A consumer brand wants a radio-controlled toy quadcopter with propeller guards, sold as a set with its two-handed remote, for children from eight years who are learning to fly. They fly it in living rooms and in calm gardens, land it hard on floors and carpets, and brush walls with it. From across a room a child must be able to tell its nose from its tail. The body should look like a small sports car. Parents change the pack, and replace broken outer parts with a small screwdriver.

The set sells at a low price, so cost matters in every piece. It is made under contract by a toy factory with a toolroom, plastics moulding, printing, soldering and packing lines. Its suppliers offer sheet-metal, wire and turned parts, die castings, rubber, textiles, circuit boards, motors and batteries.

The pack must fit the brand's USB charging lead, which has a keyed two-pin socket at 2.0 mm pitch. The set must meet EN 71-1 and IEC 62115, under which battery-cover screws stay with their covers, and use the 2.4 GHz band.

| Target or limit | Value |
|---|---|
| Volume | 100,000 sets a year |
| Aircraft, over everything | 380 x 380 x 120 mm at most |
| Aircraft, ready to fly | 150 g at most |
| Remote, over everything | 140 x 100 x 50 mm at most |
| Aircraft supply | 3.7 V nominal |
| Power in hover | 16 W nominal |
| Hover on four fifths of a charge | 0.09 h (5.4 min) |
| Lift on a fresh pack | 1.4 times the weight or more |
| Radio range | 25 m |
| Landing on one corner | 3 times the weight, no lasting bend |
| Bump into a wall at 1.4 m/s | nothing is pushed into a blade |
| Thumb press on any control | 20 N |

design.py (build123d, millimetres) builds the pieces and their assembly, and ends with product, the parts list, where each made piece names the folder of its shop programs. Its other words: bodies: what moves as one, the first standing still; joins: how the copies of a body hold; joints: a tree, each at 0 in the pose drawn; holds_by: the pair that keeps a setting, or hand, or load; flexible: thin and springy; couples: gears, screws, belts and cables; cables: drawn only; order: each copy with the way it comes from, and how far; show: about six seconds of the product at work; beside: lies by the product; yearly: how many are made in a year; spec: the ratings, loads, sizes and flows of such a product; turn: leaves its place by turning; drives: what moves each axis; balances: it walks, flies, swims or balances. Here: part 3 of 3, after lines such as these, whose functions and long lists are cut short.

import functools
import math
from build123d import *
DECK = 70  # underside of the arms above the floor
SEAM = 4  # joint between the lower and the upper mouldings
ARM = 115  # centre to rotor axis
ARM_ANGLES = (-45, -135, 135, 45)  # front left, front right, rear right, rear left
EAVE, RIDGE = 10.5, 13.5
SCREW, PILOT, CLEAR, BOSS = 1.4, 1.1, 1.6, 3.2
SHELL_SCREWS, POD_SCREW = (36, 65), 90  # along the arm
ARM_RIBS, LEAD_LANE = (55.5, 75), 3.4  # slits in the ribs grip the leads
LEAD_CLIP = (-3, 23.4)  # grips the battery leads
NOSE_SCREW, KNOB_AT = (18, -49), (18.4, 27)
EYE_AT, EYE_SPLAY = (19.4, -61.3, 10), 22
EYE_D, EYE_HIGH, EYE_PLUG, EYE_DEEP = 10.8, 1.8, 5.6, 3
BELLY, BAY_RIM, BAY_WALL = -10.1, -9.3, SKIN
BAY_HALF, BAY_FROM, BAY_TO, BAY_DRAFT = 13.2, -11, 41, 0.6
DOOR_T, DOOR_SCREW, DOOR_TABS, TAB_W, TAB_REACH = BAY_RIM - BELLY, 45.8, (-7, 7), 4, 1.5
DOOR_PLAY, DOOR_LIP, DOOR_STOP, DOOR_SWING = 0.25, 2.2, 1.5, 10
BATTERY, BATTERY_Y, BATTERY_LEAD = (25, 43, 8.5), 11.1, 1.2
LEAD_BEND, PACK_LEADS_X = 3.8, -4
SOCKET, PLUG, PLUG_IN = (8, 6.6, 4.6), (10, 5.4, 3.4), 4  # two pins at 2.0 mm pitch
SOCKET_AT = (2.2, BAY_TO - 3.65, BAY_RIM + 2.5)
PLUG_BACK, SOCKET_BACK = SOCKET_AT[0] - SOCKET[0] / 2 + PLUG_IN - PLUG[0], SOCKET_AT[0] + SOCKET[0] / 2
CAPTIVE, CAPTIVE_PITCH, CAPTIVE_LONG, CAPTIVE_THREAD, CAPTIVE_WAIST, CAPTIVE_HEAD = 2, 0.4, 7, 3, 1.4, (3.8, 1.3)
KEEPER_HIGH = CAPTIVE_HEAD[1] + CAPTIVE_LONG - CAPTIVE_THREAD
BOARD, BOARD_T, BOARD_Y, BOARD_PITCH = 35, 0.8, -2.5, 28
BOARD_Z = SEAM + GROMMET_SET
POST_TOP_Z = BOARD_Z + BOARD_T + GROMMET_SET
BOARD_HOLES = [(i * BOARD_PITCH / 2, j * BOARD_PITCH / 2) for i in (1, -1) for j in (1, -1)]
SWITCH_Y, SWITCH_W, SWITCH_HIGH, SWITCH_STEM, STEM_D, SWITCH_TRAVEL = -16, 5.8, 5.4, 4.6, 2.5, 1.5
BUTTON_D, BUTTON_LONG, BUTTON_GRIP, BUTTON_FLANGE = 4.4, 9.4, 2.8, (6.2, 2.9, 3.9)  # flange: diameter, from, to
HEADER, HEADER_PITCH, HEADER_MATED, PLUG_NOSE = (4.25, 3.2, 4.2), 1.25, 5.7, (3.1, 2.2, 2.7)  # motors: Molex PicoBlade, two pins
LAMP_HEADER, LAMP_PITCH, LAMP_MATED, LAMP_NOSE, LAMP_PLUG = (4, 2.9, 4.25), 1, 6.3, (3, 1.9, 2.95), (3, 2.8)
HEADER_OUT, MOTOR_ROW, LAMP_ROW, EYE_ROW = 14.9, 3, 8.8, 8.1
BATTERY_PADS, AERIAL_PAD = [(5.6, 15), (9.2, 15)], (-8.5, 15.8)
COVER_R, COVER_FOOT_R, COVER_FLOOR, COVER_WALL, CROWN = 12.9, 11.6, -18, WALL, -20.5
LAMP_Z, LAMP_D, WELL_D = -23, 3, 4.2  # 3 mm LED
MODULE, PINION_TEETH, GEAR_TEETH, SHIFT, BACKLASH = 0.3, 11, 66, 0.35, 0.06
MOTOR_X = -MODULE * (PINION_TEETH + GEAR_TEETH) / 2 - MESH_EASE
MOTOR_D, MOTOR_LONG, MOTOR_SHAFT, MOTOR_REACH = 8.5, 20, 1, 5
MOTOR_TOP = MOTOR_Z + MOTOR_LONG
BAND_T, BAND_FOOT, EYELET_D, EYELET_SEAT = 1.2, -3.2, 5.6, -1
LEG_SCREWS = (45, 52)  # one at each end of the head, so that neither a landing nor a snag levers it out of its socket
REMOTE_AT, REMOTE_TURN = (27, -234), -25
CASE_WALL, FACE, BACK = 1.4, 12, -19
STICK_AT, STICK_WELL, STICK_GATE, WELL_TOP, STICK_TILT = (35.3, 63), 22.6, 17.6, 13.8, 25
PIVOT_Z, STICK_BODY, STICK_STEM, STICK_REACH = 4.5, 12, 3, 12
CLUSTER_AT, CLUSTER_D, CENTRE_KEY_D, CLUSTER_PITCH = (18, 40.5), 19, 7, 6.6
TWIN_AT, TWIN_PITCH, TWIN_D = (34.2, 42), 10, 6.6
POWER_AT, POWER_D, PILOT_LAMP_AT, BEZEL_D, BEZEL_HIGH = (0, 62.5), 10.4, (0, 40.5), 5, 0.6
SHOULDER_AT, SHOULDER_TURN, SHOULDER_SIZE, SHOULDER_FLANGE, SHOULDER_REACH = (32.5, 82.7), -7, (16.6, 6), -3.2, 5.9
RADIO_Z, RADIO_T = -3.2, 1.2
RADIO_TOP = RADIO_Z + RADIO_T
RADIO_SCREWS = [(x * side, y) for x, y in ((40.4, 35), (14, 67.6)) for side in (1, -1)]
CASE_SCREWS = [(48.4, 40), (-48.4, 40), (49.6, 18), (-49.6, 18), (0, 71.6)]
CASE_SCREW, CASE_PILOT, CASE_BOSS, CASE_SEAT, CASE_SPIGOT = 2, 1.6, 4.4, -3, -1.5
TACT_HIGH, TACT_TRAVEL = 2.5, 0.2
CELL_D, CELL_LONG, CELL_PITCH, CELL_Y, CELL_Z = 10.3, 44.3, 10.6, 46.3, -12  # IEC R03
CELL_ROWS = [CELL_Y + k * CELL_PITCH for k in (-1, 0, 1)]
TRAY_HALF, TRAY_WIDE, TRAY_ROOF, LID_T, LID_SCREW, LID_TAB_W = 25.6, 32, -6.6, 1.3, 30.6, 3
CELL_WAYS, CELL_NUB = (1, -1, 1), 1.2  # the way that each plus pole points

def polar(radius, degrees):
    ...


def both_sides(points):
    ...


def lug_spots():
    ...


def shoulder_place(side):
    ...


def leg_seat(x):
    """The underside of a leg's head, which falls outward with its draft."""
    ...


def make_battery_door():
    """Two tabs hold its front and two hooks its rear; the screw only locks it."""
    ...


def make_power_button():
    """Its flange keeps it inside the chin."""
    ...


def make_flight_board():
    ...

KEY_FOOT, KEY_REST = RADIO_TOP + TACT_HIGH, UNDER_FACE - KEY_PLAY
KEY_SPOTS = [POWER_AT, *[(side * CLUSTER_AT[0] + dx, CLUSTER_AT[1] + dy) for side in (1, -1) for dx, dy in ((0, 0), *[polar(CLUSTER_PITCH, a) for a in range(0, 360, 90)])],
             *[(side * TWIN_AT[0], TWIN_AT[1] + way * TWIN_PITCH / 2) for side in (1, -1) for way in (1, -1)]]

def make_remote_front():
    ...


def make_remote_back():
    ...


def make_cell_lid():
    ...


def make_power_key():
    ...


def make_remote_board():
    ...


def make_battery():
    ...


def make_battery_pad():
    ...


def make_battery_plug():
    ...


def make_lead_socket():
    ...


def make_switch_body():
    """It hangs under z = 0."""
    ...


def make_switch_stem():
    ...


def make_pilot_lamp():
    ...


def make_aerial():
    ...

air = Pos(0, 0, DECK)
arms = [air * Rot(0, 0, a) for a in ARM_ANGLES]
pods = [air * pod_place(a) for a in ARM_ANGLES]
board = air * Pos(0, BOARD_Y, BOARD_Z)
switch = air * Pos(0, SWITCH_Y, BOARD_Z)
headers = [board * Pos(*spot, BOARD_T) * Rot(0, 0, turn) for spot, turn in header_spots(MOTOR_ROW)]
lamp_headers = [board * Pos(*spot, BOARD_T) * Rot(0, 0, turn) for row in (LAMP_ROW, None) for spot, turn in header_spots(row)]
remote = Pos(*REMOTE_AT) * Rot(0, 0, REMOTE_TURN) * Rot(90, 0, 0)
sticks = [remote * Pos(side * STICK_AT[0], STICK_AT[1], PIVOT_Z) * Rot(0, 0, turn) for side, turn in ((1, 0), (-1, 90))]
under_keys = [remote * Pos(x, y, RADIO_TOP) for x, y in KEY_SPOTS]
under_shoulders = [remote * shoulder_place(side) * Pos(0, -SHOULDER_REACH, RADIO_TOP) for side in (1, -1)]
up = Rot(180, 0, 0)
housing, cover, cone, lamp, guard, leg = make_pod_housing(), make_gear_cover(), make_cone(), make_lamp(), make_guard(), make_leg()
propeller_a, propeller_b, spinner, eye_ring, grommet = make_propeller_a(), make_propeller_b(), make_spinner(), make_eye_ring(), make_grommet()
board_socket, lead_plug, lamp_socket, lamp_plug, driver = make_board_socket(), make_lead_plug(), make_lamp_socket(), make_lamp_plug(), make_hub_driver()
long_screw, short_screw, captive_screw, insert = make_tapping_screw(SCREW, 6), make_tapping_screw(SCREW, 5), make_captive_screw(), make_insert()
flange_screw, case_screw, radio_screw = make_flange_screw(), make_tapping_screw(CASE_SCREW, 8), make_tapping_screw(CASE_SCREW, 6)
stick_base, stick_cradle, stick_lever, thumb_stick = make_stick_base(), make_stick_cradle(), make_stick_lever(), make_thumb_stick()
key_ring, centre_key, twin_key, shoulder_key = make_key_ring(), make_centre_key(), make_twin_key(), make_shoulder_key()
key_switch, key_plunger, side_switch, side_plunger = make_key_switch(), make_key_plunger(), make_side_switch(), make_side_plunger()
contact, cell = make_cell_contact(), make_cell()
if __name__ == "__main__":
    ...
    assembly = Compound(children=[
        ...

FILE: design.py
        *[pod * cone for pod in pods[2:]],  # Green cone
        *[pod * guard for pod in pods],  # Guard
        *[pod * Pos(x, y, EYELET_SEAT) * up * long_screw for pod in pods for x, y in lug_spots()],  # Guard screw
        *[arm * leg for arm in arms],  # Leg
        *[arm * Pos(x, 0, leg_seat(x)) * up * flange_screw for x in LEG_SCREWS for arm in arms],  # Leg screw
        board * make_flight_board(),  # Flight board-1
        *[board * Pos(x, y) * grommet for x, y in BOARD_HOLES],  # Grommet
        *[air * Pos(x, BOARD_Y + y, POST_TOP_Z) * flange_screw for x, y in BOARD_HOLES],  # Board screw
        *[header * board_socket for header in headers],  # Board socket
        *[header * lead_plug for header in headers],  # Lead plug
        *[header * lamp_socket for header in lamp_headers],  # Lamp socket
        *[header * lamp_plug for header in lamp_headers],  # Lamp plug
        board * Pos(*AERIAL_PAD, BOARD_T) * make_aerial(),  # Aerial-1
        switch * make_switch_body(),  # Power switch-1
        switch * make_switch_stem(),  # Switch stem-1
        switch * Pos(0, 0, BUTTON_GRIP - BUTTON_LONG - SWITCH_HIGH - SWITCH_STEM) * make_power_button(),  # Power button-1
        air * Pos(0, BATTERY_Y, -BATTERY[2]) * make_battery(),  # Battery-1
        air * Pos(0, BATTERY_Y, BAY_RIM) * make_battery_pad(),  # Battery pad-1
        air * Pos(*SOCKET_AT) * make_lead_socket(),  # Lead socket-1
        air * Pos(*SOCKET_AT) * Pos(PLUG_IN - (SOCKET[0] + PLUG[0]) / 2, 0) * make_battery_plug(),  # Battery plug-1
        air * make_battery_door(),  # Battery door-1
        air * Pos(0, DOOR_SCREW, BELLY + CAPTIVE_HEAD[1]) * up * captive_screw,  # Door screw-1
        air * Pos(0, DOOR_SCREW, BELLY + KEEPER_HIGH) * up * insert,  # Insert-1
        remote * make_remote_back(),  # Remote back-1
        remote * make_remote_front(),  # Remote front-1
        *[remote * Pos(x, y, CASE_SEAT) * up * case_screw for x, y in CASE_SCREWS],  # Case screw
        remote * Pos(0, 0, RADIO_Z) * make_remote_board(),  # Remote board-1
        *[remote * Pos(x, y, RADIO_TOP) * radio_screw for x, y in RADIO_SCREWS],  # Remote board screw
        *[place * key_switch for place in under_keys],  # Key switch
        *[place * key_plunger for place in under_keys],  # Key plunger
        *[place * side_switch for place in under_shoulders],  # Side switch
        *[place * side_plunger for place in under_shoulders],  # Side plunger
        remote * Pos(*PILOT_LAMP_AT, RADIO_TOP) * make_pilot_lamp(),  # Pilot lamp-1
        *[stick * stick_base for stick in sticks],  # Stick base
        *[stick * stick_cradle for stick in sticks],  # Stick cradle
        *[stick * stick_lever for stick in sticks],  # Stick lever
        *[stick * thumb_stick for stick in sticks],  # Thumb stick
        remote * Pos(*POWER_AT) * make_power_key(),  # Power key-1
        *[remote * Pos(x, y) * key_ring for x, y in both_sides([CLUSTER_AT])],  # Key ring
        *[remote * Pos(x, y) * centre_key for x, y in both_sides([CLUSTER_AT])],  # Centre key
        *[remote * Pos(x, y) * twin_key for x, y in both_sides([TWIN_AT])],  # Twin key
        *[remote * shoulder_place(side) * Rot(-90, 0, 0) * shoulder_key for side in (1, -1)],  # Shoulder key
        *[remote * Plane((side * TRAY_HALF, y, TRAY_ROOF), x_dir=(0, side, 0), z_dir=(-side, 0, 0)).location * contact for y in CELL_ROWS for side in (1, -1)],  # Cell contact
        *[remote * Pos(-way * CELL_LONG / 2, y, CELL_Z) * Rot(0, way * 90, 0) * cell for y, way in zip(CELL_ROWS, CELL_WAYS)],  # Cell
        remote * make_cell_lid(),  # Cell lid-1
        remote * Pos(LID_SCREW, CELL_Y, BACK + CAPTIVE_HEAD[1]) * up * captive_screw,  # Lid screw-1
        remote * Pos(LID_SCREW, CELL_Y, BACK + KEEPER_HIGH) * up * insert,  # Insert-2
    ])


# ---- The product
def rounded(*values):
    return [round(v, 3) for v in values]


def turn(angle, x, y, z):
    return rounded(*Vector(x, y, z).rotate(Axis.Z, angle))


def on_pod(angle, x, y, z):
    return turn(angle, ARM + x, y, DECK + z)


def remote_way(x, y, z):
    return turn(REMOTE_TURN, x, -z, y)


def on_remote(x, y, z):
    return rounded(*(Vector(*REMOTE_AT) + Vector(*remote_way(x, y, z))))


def copies(name, *numbers):
    return [f"{name}-{n}" for n in numbers]


def every(name, count):
    return copies(name, *range(1, count + 1))


def put(names, way=None, travel=30):
    return {"put": names, "from": way, "travel": travel} if way else {"put": names}


def lead(d, colour, stations):
    return {"d": d, "finish": f"{colour} plastic", "through": [["frame", point, rounded(*Vector(*way).normalized())] for point, way in stations]}


def arm_leads(k):
    """The lamp's two leads, motor minus and motor plus, from the flight board through the slits of the arm's ribs to one pod."""
    angle = ARM_ANGLES[k]
    sx, sy = (math.copysign(1, v) for v in polar(1, angle))
    waist, gap = -sx * sy, MOTOR_D / 2 + 1.2
    colours = (*(("black", "yellow") if waist > 0 else ("yellow", "black")), *(("blue", "red") if k % 2 == 0 else ("black", "white")))
    leads = []
    for n, colour in enumerate(colours):
        d, low, high = ((0.6, 1.5, 7.2), (0.8, 2.3, 8.4))[n // 2]
        lane, pole = waist * (LEAD_LANE + (-d, d)[n % 2] / 2), waist * (-1, 1)[n % 2]
        row = (LAMP_ROW, MOTOR_ROW)[n // 2] + (1, -1)[n % 2] * (LAMP_PITCH, HEADER_PITCH)[n // 2] / 2
        stations = [(rounded(sx * (HEADER_OUT + dx), BOARD_Y + sy * (row + dy), PLUG_TOP + dz), way)
                    for dx, dy, dz, way in ((0, 0, (LAMP_PLUG_TOP - PLUG_TOP, 0)[n // 2], UP), (2.8, 0.8, 2.9, (sx, sy * 0.35, 0)), (*((6, 3.6), (6.2, 3.6), (6.6, 3.4), (7, 3.1))[n], (-1.6, -0.6)[n // 2], (sx * 0.5, sy * 0.6, -0.7)))]
        inside = [((along - ARM, lane, z), (1, 0, 0)) for along, z in ((SHELL_SCREWS[0], high), (ARM_RIBS[0] - 1, low), (ARM_RIBS[1] + 2, low), (POD_SCREW, high))]
        if n < 2:
            x, y, floor = MOTOR_X - gap, pole * 0.5, COVER_FLOOR + COVER_WALL + 0.9
            inside += [((x, y, SEAM - 1), DOWN), ((x, y, floor + 2.6), DOWN), ((x + 2.6, y, floor), (1, 0, 0)), ((-2.6, pole * 0.9, floor), (1, 0, 0)), ((0, pole * 1.25, LAMP_Z + 4), DOWN)]
        else:
            inside += [((MOTOR_X - 4.4, pole * 1.2, MOTOR_TOP + 0.6), (1, 0, 0)), ((MOTOR_X - 2.1, pole * 1.2, MOTOR_TOP + 0.6), (1, 0, 0))]
        leads.append(lead(d, colour, stations + [(on_pod(angle, *p), turn(angle, *way)) for p, way in inside]))
    return leads


def eye_leads(side):
    """From the board through a slack loop in the nose, which lets the canopy lie beside the aircraft while it is plugged in."""
    (eye_x, eye_y, eye_z), (boss_x, boss_y), leads = EYE_AT, NOSE_SCREW, []
    for pin, pole, colour in ((side, side * 1.25, "yellow"), (-side, -side * 1.25, "black")):
        x, y, top, high = EYE_ROW + pin * LAMP_PITCH / 2, BOARD_Y - HEADER_OUT, PLUG_TOP + 2.8, DECK + eye_z + pole
        loop = [((x, y, LAMP_PLUG_TOP), UP), ((x, y - 2.8, top), (0, -1, 0)), ((x, y - 11, top), (0, -1, 0)), ((x - 4, y - 23, top), (0, -1, 0)), ((x - 4, y - 29, top - 6), DOWN), ((x - 2, y - 23, top - 12), (0, 1, 0)), ((x, y - 17, top - 7.5), UP),
                ((x + 2, y - 22, high), (0.4, -1, 0)), ((boss_x - 3.6, boss_y, high), (0.5, -1, 0)), ((eye_x, eye_y + EYE_DEEP + 4.2, high), (0.6, -1, 0))]
        leads.append(lead(0.6, colour, [(rounded(side * px, py, pz), (side * wx, wy, wz)) for (px, py, pz), (wx, wy, wz) in loop]))
    return leads

def battery_leads():
    """The pack's own 43 mm lead, looped up into the tail; and the socket's, whose slack there lets it hang 25 mm out of the bay, through the clip on the upper shell to the board."""
    (_, y, z), (clip_x, clip_y), leads = SOCKET_AT, LEAD_CLIP, []
    cell_end, plug, roof = BATTERY_Y + BATTERY[1] / 2, DECK + z, DECK + RIDGE + BATTERY_LEAD / 2 + 0.1
    left, right, cell_top = PLUG_BACK - LEAD_BEND, SOCKET_BACK + LEAD_BEND, DECK - 1.4
    for (pad_x, pad_y), pin, colour in zip(BATTERY_PADS, (1, -1), ("red", "black")):
        x, own, lane, row = PACK_LEADS_X + pin * 0.7, y + pin, clip_x - pin * BATTERY_LEAD / 2, BOARD_Y + pad_y
        leads.append(lead(BATTERY_LEAD, colour, [
            (rounded(x, cell_end, cell_top), (0, 1, 0)), (rounded(x, own, cell_top + own - cell_end), UP), (rounded(x, own, DECK + 8.5), UP), (rounded((x + left) / 2, own, DECK + 8.5 + (x - left) / 2), (-1, 0, 0)),
            (rounded(left, own, DECK + 8.5), DOWN), (rounded(left, own, plug + LEAD_BEND), DOWN), (rounded(PLUG_BACK, own, plug), (1, 0, 0))]))
        leads.append(lead(BATTERY_LEAD, colour, [
            (rounded(SOCKET_BACK, own, plug), (1, 0, 0)), (rounded(right, own, plug + LEAD_BEND), UP), (rounded(right, own, DECK + 1.5), UP), (rounded(right + pin * 0.7, y + 5, DECK + 7 - pin * 0.5), (0, 1, 0.4)),
            (rounded(right - 4.8, y + 9.8 + pin * 0.7, DECK + 9), (-1, 0, 0.3)), (rounded(right - 9.6 - pin * 0.7, y + 5, DECK + 11.5), (0, -1, 0.3)), (rounded(right - 9.6 - pin * 0.7, y - 3, roof), (-0.2, -1, 0)),
            (rounded(lane, clip_y + 2.5, roof), (0, -1, 0)), (rounded(lane, clip_y - 1.5, roof), (0, -1, 0)), (rounded(lane + 4, row + 3.4 - pin, roof - pin * 0.2), (1, -0.6, 0)), (rounded(pad_x, row, DECK + BOARD_Z + BOARD_T), DOWN)]))
    return leads


def pod_steps(n):
    """The driver is pressed on while an anvil still reaches the shaft's head; the lamp's plug goes up through the empty seat of the motor."""
    return [
        {"group": f"motor {n}", "steps": [put([f"Motor-{n}", f"Motor shaft-{n}"]), put([f"Pinion-{n}"], DOWN, 8)]},
        {"group": f"shaft {n}", "steps": [put([f"Rotor shaft-{n}"]), put([f"Main gear-{n}"], UP, 42)]},
        {"group": f"light {n}", "steps": [put([f"Gear cover-{n}"]), put([LAMPS[n - 1]], UP, 22), put([CONES[n - 1]], DOWN, 14)]},
        {"group": f"pod {n}", "steps": [put([f"Pod housing-{n}"]), put([f"Bush-{n}"], DOWN, 12), put([f"Bush-{n + 4}"], UP, 6), put([f"@shaft {n}"], DOWN, 42), put([f"Hub driver-{n}"], UP, 8),
                                        put([f"@light {n}"], DOWN, 12), put(copies("Cover screw", 2 * n - 1, 2 * n), DOWN, 46), put([f"@motor {n}"], UP, 44)]},
    ]


def stick_joints(n, side, *axes):
    """The cradle tilts in its base, the lever in its cradle; the module's springs bring both back."""
    bodies, parts = ("frame", f"{HANDS[n - 1]} cradle", f"{HANDS[n - 1]} stick"), [f"Stick {part}-{n}" for part in ("base", "cradle", "lever")]
    return [{"name": name, "type": "hinge", "on": bodies[k], "moves": bodies[k + 1], "at": on_remote(side * STICK_AT[0], STICK_AT[1], PIVOT_Z), "axis": remote_way(*axis),
             "range": [-STICK_TILT, STICK_TILT], "holds_by": [parts[k + 1], parts[k]]} for k, (name, axis) in enumerate(axes)]


def key_joint(name, kind, n):
    if kind == "Key":
        at, axis = on_remote(*KEY_SPOTS[n - 1], KEY_FOOT), REAR
    else:
        side = (1, -1)[n - 1]
        at, axis = on_remote(side * SHOULDER_AT[0], SHOULDER_AT[1], 0), remote_way(*polar(1, side * SHOULDER_TURN - 90), 0)
    return {"name": name, "type": "slide", "on": "frame", "moves": name, "at": at, "axis": axis, "range": [0, TACT_TRAVEL], "holds_by": [f"{kind} plunger-{n}", f"{kind} switch-{n}"]}


def flight(sticks, turns):
    return {"move": {**sticks, **{f"{name} rotor": 360 * count * spin for name, count, spin in zip(ROTORS, turns, SPINS)}}, "seconds": 1.1, "steady": True}


def moulded(name, material, finish, **more):
    return {name: {"folder": name.lower().replace(" ", "_"), "material": material, "finish": finish, **more}}


UP, DOWN, FRONT, REAR = [0, 0, 1], [0, 0, -1], remote_way(0, 0, 1), remote_way(0, 0, -1)
ROTORS = ("front left", "front right", "rear right", "rear left")
FOUR = (1, 2, 3, 4)
PLUG_TOP, LAMP_PLUG_TOP = (DECK + BOARD_Z + BOARD_T + mated for mated in (HEADER_MATED, LAMP_MATED))
PROPELLERS = ("Propeller B-1", "Propeller A-1", "Propeller B-2", "Propeller A-2")
SPINS = (-1, 1, -1, 1)
LAMPS, CONES = ([*every(f"Blue {kind}", 2), *every(f"Green {kind}", 2)] for kind in ("lamp", "cone"))
HANDS = ("right", "left")
BLACK, GREY, RED = "#3a3a40 plastic", "#4a4a4c plastic", "#b8262a plastic"
MOTOR = "coreless brushed DC motor 8.5 x 20, 3.7 V, 50000 rpm free, 1.7 A rated, 1.6 mN m at 2.4 A, 1 mm shaft"
FLANGE_SCREW = {"bought": "flange-head tapping screw 1.4 x 5, flange 4.6", "material": "steel", "finish": "zinc steel", "grams": 0.12,
                "threads": [{"male": True, "d": SCREW, "pitch": -0.63, "from": [0, 0, 0], "to": [0, 0, -5]}]}
CAPTIVE_SCREW = {"bought": "captive pan-head screw M2 x 7, shank waisted to 1.4, thread 3 long", "material": "steel", "finish": "zinc steel", "grams": 0.22,
                 "threads": [{"male": True, "d": CAPTIVE, "pitch": CAPTIVE_PITCH, "from": [0, 0, CAPTIVE_THREAD - CAPTIVE_LONG], "to": [0, 0, -CAPTIVE_LONG]}]}
POWER_SWITCH = "latching push switch 5.8 x 5.8, 30 V 0.1 A"
STICK = "thumb stick module 12 x 12, two 10k potentiometers, sprung to centre"
KEY_SWITCH = "tactile switch PTS810, 4.2 x 3.2 x 2.5, 16 V 50 mA"
SIDE_SWITCH = "side-push tactile switch EVQP7, 3.5 x 2.9, 12 V 50 mA"
SWITCHES = [*[("Key", n) for n in range(1, len(KEY_SPOTS) + 1)], ("Side", 1), ("Side", 2)]
KEYS = {  # each key with the switches that spring it back; the rocking keys are pressed as a whole
    "power key": ("Power key-1", "Key", [1]),
    "right centre key": ("Centre key-1", "Key", [2]),
    "right key ring": ("Key ring-1", "Key", [3, 4, 5, 6]),
    "left centre key": ("Centre key-2", "Key", [7]),
    "left key ring": ("Key ring-2", "Key", [8, 9, 10, 11]),
    "right twin key": ("Twin key-1", "Key", [12, 13]),
    "left twin key": ("Twin key-2", "Key", [14, 15]),
    "right shoulder key": ("Shoulder key-1", "Side", [1]),
    "left shoulder key": ("Shoulder key-2", "Side", [2]),
}

product = {
    "name": "Toy quadcopter with propeller guards and remote",
    "yearly": 100000,
    "pieces": {
        **moulded("Lower shell", "PP", BLACK),
        **moulded("Upper shell", "PP", BLACK),
        **moulded("Canopy", "PP", BLACK),
        **moulded("Eye ring", "PP", "#25c4cc plastic", inside=BLACK),
        **moulded("Battery door", "PP", BLACK),
        **moulded("Power button", "ABS", BLACK),
        **moulded("Pod housing", "PP", BLACK),
        **moulded("Gear cover", "PP", BLACK),
        **moulded("Blue cone", "PP", "#19b4f4 plastic", folder="cone"),
        **moulded("Green cone", "PP", "#9ad814 plastic", folder="cone"),
        **moulded("Propeller A", "PP", GREY),
        **moulded("Propeller B", "PP", GREY),
        **moulded("Spinner", "PP", BLACK),
        **moulded("Guard", "PP", BLACK),
        **moulded("Leg", "PP", BLACK),
        **moulded("Main gear", "acetal (POM)", "white plastic"),
        **moulded("Pinion", "PA6", "white plastic"),
        "Rotor shaft": {"folder": "rotor_shaft", "material": "stainless steel 304", "finish": "stainless steel"},
        **moulded("Hub driver", "acetal (POM)", BLACK),
        "Flight board": {"folder": "flight_board", "material": "FR4", "finish": "red plastic"},
        "Motor": {"bought": MOTOR, "material": "steel", "finish": "nickel steel", "grams": 4.85},
        "Motor shaft": {"bought": MOTOR, "material": "steel", "finish": "steel", "grams": 0.15},
        "Bush": {"bought": "oil-impregnated sintered bronze flanged bush 2 x 4 x 2.5, flange 5 x 0.5", "material": "sintered bronze", "finish": "bronze", "grams": 0.18},
        "Blue lamp": {"bought": "LED 3", "finish": "blue plastic"},
        "Green lamp": {"bought": "LED 3", "finish": "green plastic"},
        "Eye lamp": {"bought": "LED 3", "finish": "white plastic"},
        "Grommet": {"bought": "silicone damping grommet 5.4 x 3 x 2.4 for a 4 mm hole", "material": "silicone", "finish": "grey rubber", "grams": 0.04},
        "Aerial": {"bought": "2.4 GHz quarter-wave wire aerial, 30 mm", "material": "copper", "finish": "white plastic", "grams": 0.05},
        "Power switch": {"bought": POWER_SWITCH, "material": "PA6", "finish": "black plastic", "grams": 0.25},
        "Switch stem": {"bought": POWER_SWITCH, "material": "acetal (POM)", "finish": "blue plastic", "grams": 0.05},
        "Battery": {"bought": "lithium polymer battery 3.7 V 500 mAh 25C, 43 x 25 x 8.5, with protection board and thermistor", "material": "aluminium", "finish": "#b9bdc4 plastic", "grams": 15},
        "Battery pad": {"bought": "self-adhesive foam pad 20 x 20 x 1.2", "material": "foam", "finish": "black rubber", "grams": 0.04},
        "Battery plug": {"bought": "keyed two-pin battery plug, 2.0 mm pitch, solid pins, 9 A and 15 A in bursts", "material": "PA6", "finish": "white plastic", "grams": 0.15},
        "Lead socket": {"bought": "keyed two-pin battery socket, 2.0 mm pitch, solid pins, 9 A and 15 A in bursts", "material": "PA6", "finish": "white plastic", "grams": 0.2},
        "Board socket": {"bought": "keyed two-pin upright socket, 1.25 mm pitch, 2.5 A", "material": "PA6", "finish": "white plastic", "grams": 0.06},
        "Lead plug": {"bought": "keyed two-pin plug, 1.25 mm pitch, 2.5 A", "material": "PA6", "finish": "white plastic", "grams": 0.04},
        "Lamp socket": {"bought": "keyed two-pin upright socket JST SH BM02B-SRSS-TB, 1.0 mm pitch, 1 A", "material": "PA6", "finish": "white plastic", "grams": 0.06},
        "Lamp plug": {"bought": "keyed two-pin plug JST SH SHR-02V-S-B, 1.0 mm pitch, 1 A", "material": "PA6", "finish": "white plastic", "grams": 0.04},
        **{name: {"bought": "TAPPING 1.4x6"} for name in ("Pod screw", "Guard screw")},
        **{name: {"bought": "TAPPING 1.4x5"} for name in ("Shell screw", "Canopy screw", "Cover screw", "Hub screw")},
        **{name: FLANGE_SCREW for name in ("Leg screw", "Board screw")},
        **{name: CAPTIVE_SCREW for name in ("Door screw", "Lid screw")},
        "Insert": {"bought": "INSERT M2x3"},
        **moulded("Remote front", "ABS", GREY),
        **moulded("Remote back", "ABS", GREY),
        **moulded("Cell lid", "ABS", GREY),
        **moulded("Thumb stick", "ABS", GREY),
        **moulded("Power key", "PC", RED),
        **moulded("Key ring", "ABS", GREY),
        **moulded("Centre key", "ABS", GREY),
        **moulded("Twin key", "ABS", GREY),
        **moulded("Shoulder key", "ABS", RED),
        "Cell contact": {"folder": "cell_contact", "material": "stainless spring steel 301", "finish": "nickel steel", "flexible": True},
        "Remote board": {"folder": "remote_board", "material": "FR4", "finish": "green plastic"},
        "Key switch": {"bought": KEY_SWITCH, "material": "PA6", "finish": "steel", "grams": 0.04},
        "Key plunger": {"bought": KEY_SWITCH, "material": "PA6", "finish": "black plastic", "grams": 0.01},
        "Side switch": {"bought": SIDE_SWITCH, "material": "PA6", "finish": "steel", "grams": 0.025},
        "Side plunger": {"bought": SIDE_SWITCH, "material": "PA6", "finish": "black plastic", "grams": 0.003},
        "Pilot lamp": {"bought": "3 mm LED on a 12 mm spacer, 2 V 10 mA", "material": "PA6", "finish": "#cfc6b0 plastic", "grams": 0.25},
        "Stick base": {"bought": STICK, "material": "PA6", "finish": "zinc steel", "grams": 3},
        **{name: {"bought": STICK, "material": "acetal (POM)", "finish": "white plastic", "grams": 0.2} for name in ("Stick cradle", "Stick lever")},
        "Cell": {"bought": "CELL AAA", "grams": 11.5},
        "Case screw": {"bought": "TAPPING 2x8"},
        "Remote board screw": {"bought": "TAPPING 2x6"},
    },
    "bodies": {
        "frame": ["Lower shell-1"],
        **{f"{name} rotor": [f"Rotor shaft-{n}", f"Main gear-{n}", f"Hub driver-{n}", PROPELLERS[n - 1], f"Hub screw-{n}", f"Spinner-{n}"] for n, name in zip(FOUR, ROTORS)},
        **{f"{name} motor": [f"Motor shaft-{n}", f"Pinion-{n}"] for n, name in zip(FOUR, ROTORS)},
        "power button": ["Switch stem-1", "Power button-1"],
        **{f"{hand} cradle": [f"Stick cradle-{n}"] for n, hand in zip(FOUR, HANDS)},
        **{f"{hand} stick": [f"Stick lever-{n}", f"Thumb stick-{n}"] for n, hand in zip(FOUR, HANDS)},
        **{name: [key, *copies(f"{kind} plunger", *numbers)] for name, (key, kind, numbers) in KEYS.items()},
    },
    "joins": [
        *[[*two, "press"] for n in FOUR for two in (
            (f"Bush-{n}", f"Pod housing-{n}"), (f"Bush-{n + 4}", f"Pod housing-{n}"), (f"Motor-{n}", f"Pod housing-{n}"), (f"Pinion-{n}", f"Motor shaft-{n}"), (f"Main gear-{n}", f"Rotor shaft-{n}"),
            (f"Hub driver-{n}", f"Rotor shaft-{n}"), (LAMPS[n - 1], f"Gear cover-{n}"))],
        *[[*two, "snap"] for n in FOUR for two in ((f"Spinner-{n}", PROPELLERS[n - 1]), (CONES[n - 1], f"Gear cover-{n}"))],
        *[[*two, "press"] for n in (1, 2) for two in ((f"Eye lamp-{n}", f"Eye ring-{n}"), (f"Thumb stick-{n}", f"Stick lever-{n}"))],
        *[[name, "Canopy-1", "press"] for name in every("Eye ring", 2)],
        ["Insert-1", "Lower shell-1", "press"],
        ["Insert-2", "Remote back-1", "press"],
        ["Battery door-1", "Lower shell-1", "snap"],
        ["Battery pad-1", "Battery-1", "glue"],
        ["Power button-1", "Switch stem-1", "press"],
        # plugs hold by their sprung contacts and a detent, and pull out by hand
        *[[*two, "press"] for two in (("Battery plug-1", "Lead socket-1"), *zip(every("Lead plug", 4), every("Board socket", 4)), *zip(every("Lamp plug", 6), every("Lamp socket", 6)))],
        *[[name, "Flight board-1", "solder"] for name in ("Power switch-1", "Aerial-1", *every("Board socket", 4), *every("Lamp socket", 6))],
        *[[name, "Remote board-1", "solder"] for name in (*[f"{kind} switch-{n}" for kind, n in SWITCHES], "Pilot lamp-1", *every("Stick base", 2), *every("Cell contact", 6))],
    ],
    "joints": [
        *[{"name": f"{name} rotor", "type": "hinge", "on": "frame", "moves": f"{name} rotor", "at": on_pod(a, 0, 0, SEAM), "axis": UP} for a, name in zip(ARM_ANGLES, ROTORS)],
        *[{"name": f"{name} motor", "type": "hinge", "on": "frame", "moves": f"{name} motor", "at": on_pod(a, MOTOR_X, 0, 0), "axis": UP} for a, name in zip(ARM_ANGLES, ROTORS)],
        # the switch latches part of the way in, and the next push lets it out
        {"name": "power button", "type": "slide", "on": "frame", "moves": "power button", "at": [0, SWITCH_Y, DECK], "axis": UP, "range": [0, SWITCH_TRAVEL], "holds_by": ["Switch stem-1", "Power switch-1"]},
        *stick_joints(1, 1, ("pitch stick", (-1, 0, 0)), ("roll stick", (0, 1, 0))),
        *stick_joints(2, -1, ("yaw stick", (0, 1, 0)), ("throttle stick", (-1, 0, 0))),
        *[key_joint(name, kind, numbers[0]) for name, (_, kind, numbers) in KEYS.items()],
    ],
    "couples": [{"follows": f"{name} motor", "drive": f"{name} rotor", "ratio": -GEAR_TEETH / PINION_TEETH, "between": [f"Pinion-{n}", f"Main gear-{n}"]} for n, name in zip(FOUR, ROTORS)],
    # At the rotor, after the 6:1 stage at 85 %. Hover takes 4.9 mN m at 3850 rpm; full throttle on a fresh cell gives 8 mN m, 4900 rpm and 52 g of lift.
    # The four lift 1.6 times the aircraft's weight on a fresh cell, 1.35 times at 3.7 V and 1.25 times at 3.5 V.
    "drives": [{"joint": f"{name} rotor", "by": [f"Motor-{n}", f"Motor shaft-{n}"], "rated": 0.0056, "peak": 0.008, "speed": 29400} for n, name in zip(FOUR, ROTORS)],
    "balances": True,
    "beside": ["Remote back-1"],
    # Rails of the aircraft:
    #   VBAT  3.7 V, 4.4 A in hover and 9.6 A at the controller's limit, from the protected cell through its keyed plug and two 22 AWG leads: motors and lamps.
    #   VSW   3.7 V, 40 mA, from VBAT through the power switch: the regulator. With it off, resistors hold every MOSFET off.
    #   +3V0  3.0 V, 40 mA, from the regulator: controller, radio, gyro with accelerometer, pressure sensor.
    # Each motor has a low-side MOSFET with a flyback diode, a 20 milliohm shunt on an analogue input of its own, and a plugged pair of 26 AWG leads along its arm.
    # It takes 1.5 A in hover. Blocked, it would take 5.7 A: the controller holds it to 2.4 A, and switches all four off if it stays there at low duty for 0.2 s.
    # Each cone lamp (12 mA) has a resistor, the front or rear lamp MOSFET, and a plugged pair of 30 AWG leads along its arm and under its gear.
    # Each eye lamp (11 mA) has a resistor, the front lamp MOSFET, and a plugged pair of 30 AWG leads under the bonnet. The sensors sit on the board.
    # The motors' plugs have a pitch of 1.25 mm and the lamps' one of 1.0 mm: a motor's plug is too thick for a lamp's socket.
    # The pack is unplugged and charged outside the aircraft, on a USB charging lead that is not part of it.
    # Rails of the remote: 4.5 V from three cells through a resettable fuse and a diode, and 3.0 V, 30 mA from its regulator. It has no leads.
    # The controllers' firmware, which steadies the flight and cuts the motors on a stall, a lost signal or a low cell, is left out
    "cables": [*[c for k in range(4) for c in arm_leads(k)], *eye_leads(1), *eye_leads(-1), *battery_leads()],
    # Battery, legs, guards and propellers come off from outside, and the board lifts out once the canopy is off.
    # With the upper shell off, pods and motors lift out. Every lead comes with its plug on, and is laid into the open lower shell from above.
    # Leads go in with their motor, lamp or socket; the steps list only the rigid pieces
    "order": [
        *[step for n in FOUR for step in pod_steps(n)],
        {"group": "board", "steps": [put(["Flight board-1"]), put(every("Lamp socket", 6), UP, 10), put(["Power switch-1", "Switch stem-1"], DOWN, 10), put(["Power button-1"], DOWN, 10), put(["Aerial-1", *every("Board socket", 4)], UP, 10), put(every("Grommet", 4), UP, 6)]},
        *[{"group": f"eye {n}", "steps": [put([f"Eye ring-{n}"]), put([f"Eye lamp-{n}"], [0, 1, 0], 8)]} for n in (1, 2)],
        {"group": "canopy", "steps": [put(["Canopy-1"]), *[put([f"@eye {n}"], [0, -1, 0], 14) for n in (1, 2)]]},
        {"group": "plug", "steps": [put(["Lead socket-1"]), put(["Battery plug-1"], [-1, 0, 0], 8)]},
        {"group": "pack", "steps": [put(["Battery-1"]), put(["Battery pad-1"], DOWN, 6)]},
        put(["Lower shell-1"]),
        put(["Insert-1"], DOWN, 10),
        *[put([f"@pod {n}"], UP, 80) for n in FOUR],
        put(["Upper shell-1"], UP, 40),
        put([*every("Shell screw", 8), *every("Pod screw", 4)], DOWN, 20),
        *[put([f"Guard-{n}"], turn(a, 1, 0, 0), 40) for n, a in zip(FOUR, ARM_ANGLES)],
        put(every("Guard screw", 8), DOWN, 60),
        put(["@board"], UP, 34),
        put(every("Board screw", 4), UP),
        put([*every("Lead plug", 4), *every("Lamp plug", 4)], UP, 10),
        put(copies("Lamp plug", 5, 6), UP, 10),  # the eyes' plugs, with the canopy lying beside on their slack
        put(["@canopy"], UP),
        put(every("Canopy screw", 4), DOWN, 20),
        put(list(PROPELLERS), UP, 15),
        put(every("Hub screw", 4), UP, 10),
        put(every("Spinner", 4), UP, 10),
        put(["@plug"], DOWN, 20),  # mated outside the bay, with the battery hanging on its lead
        put(["@pack"], DOWN, 20),
        {"put": ["Battery door-1"], "turn": {"at": [0, BAY_FROM - BAY_WALL, DECK + BAY_RIM], "axis": [-1, 0, 0], "angle": DOOR_SWING}, "path": [[0, *rounded(*polar(TAB_REACH + 0.6, -DOOR_SWING))], [0, 0, -20]]},
        put(["Door screw-1"], DOWN, 15),  # driven through the floor of its cup, and on into the insert; so is the lid's
        put(every("Leg", 4), DOWN, 20),
        put(every("Leg screw", 8), DOWN, 20),
        {"group": "remote board", "steps": [
            put(["Remote board-1"]), *[put([f"{kind} switch-{n}", f"{kind} plunger-{n}"], FRONT, 20) for kind, n in SWITCHES], put(["Pilot lamp-1"], FRONT, 20),
            *[put([f"Stick base-{n}", f"Stick cradle-{n}", f"Stick lever-{n}"], FRONT, 25) for n in (1, 2)]]},
        {"group": "remote face", "steps": [put(["Remote front-1"]), put(["Power key-1", *every("Key ring", 2), *every("Twin key", 2)], REAR, 20), put(every("Centre key", 2), REAR, 20)]},
        {"group": "remote", "steps": [
            put(["Remote back-1"]), put(["Insert-2"], REAR, 12), put(["@remote board"], FRONT), put(every("Remote board screw", 4), FRONT), put(every("Cell contact", 6), REAR), put(every("Thumb stick", 2), FRONT),
            put(every("Shoulder key", 2), FRONT), put(["@remote face"], FRONT), put(every("Case screw", 5), REAR), *[put([name], REAR) for name in every("Cell", 3)],
            {"put": ["Cell lid-1"], "path": [remote_way(TAB_REACH + 0.2, 0, 0), remote_way(0, 0, -20)]}, put(["Lid screw-1"], REAR, 12)]},
        put(["@remote"], UP, 60),
    ],
    "show": [
        {"move": {"power button": SWITCH_TRAVEL, "power key": TACT_TRAVEL}, "seconds": 0.3},
        {"move": {"power button": 0, "power key": 0}, "light": True, "seconds": 0.3},
        flight({"throttle stick": STICK_TILT}, (1, 1, 1, 1)),
        flight({"throttle stick": 0}, (3, 3, 3, 3)),
        flight({"roll stick": STICK_TILT}, (5.5, 5, 5, 5.5)),
        flight({"roll stick": 0, "pitch stick": STICK_TILT}, (7.5, 7, 7.5, 8)),
        flight({"pitch stick": 0, "yaw stick": STICK_TILT}, (9.5, 9.5, 9.5, 10.5)),
    ],
    # As drawn the aircraft weighs 125 g, and 129 g with leads and chips; it hovers on 16 W, for five and a half minutes on four fifths of a charge.
    "spec": {"grams": 215, "volts": 3.7, "watts": 16, "run_hours": 0.09},
}
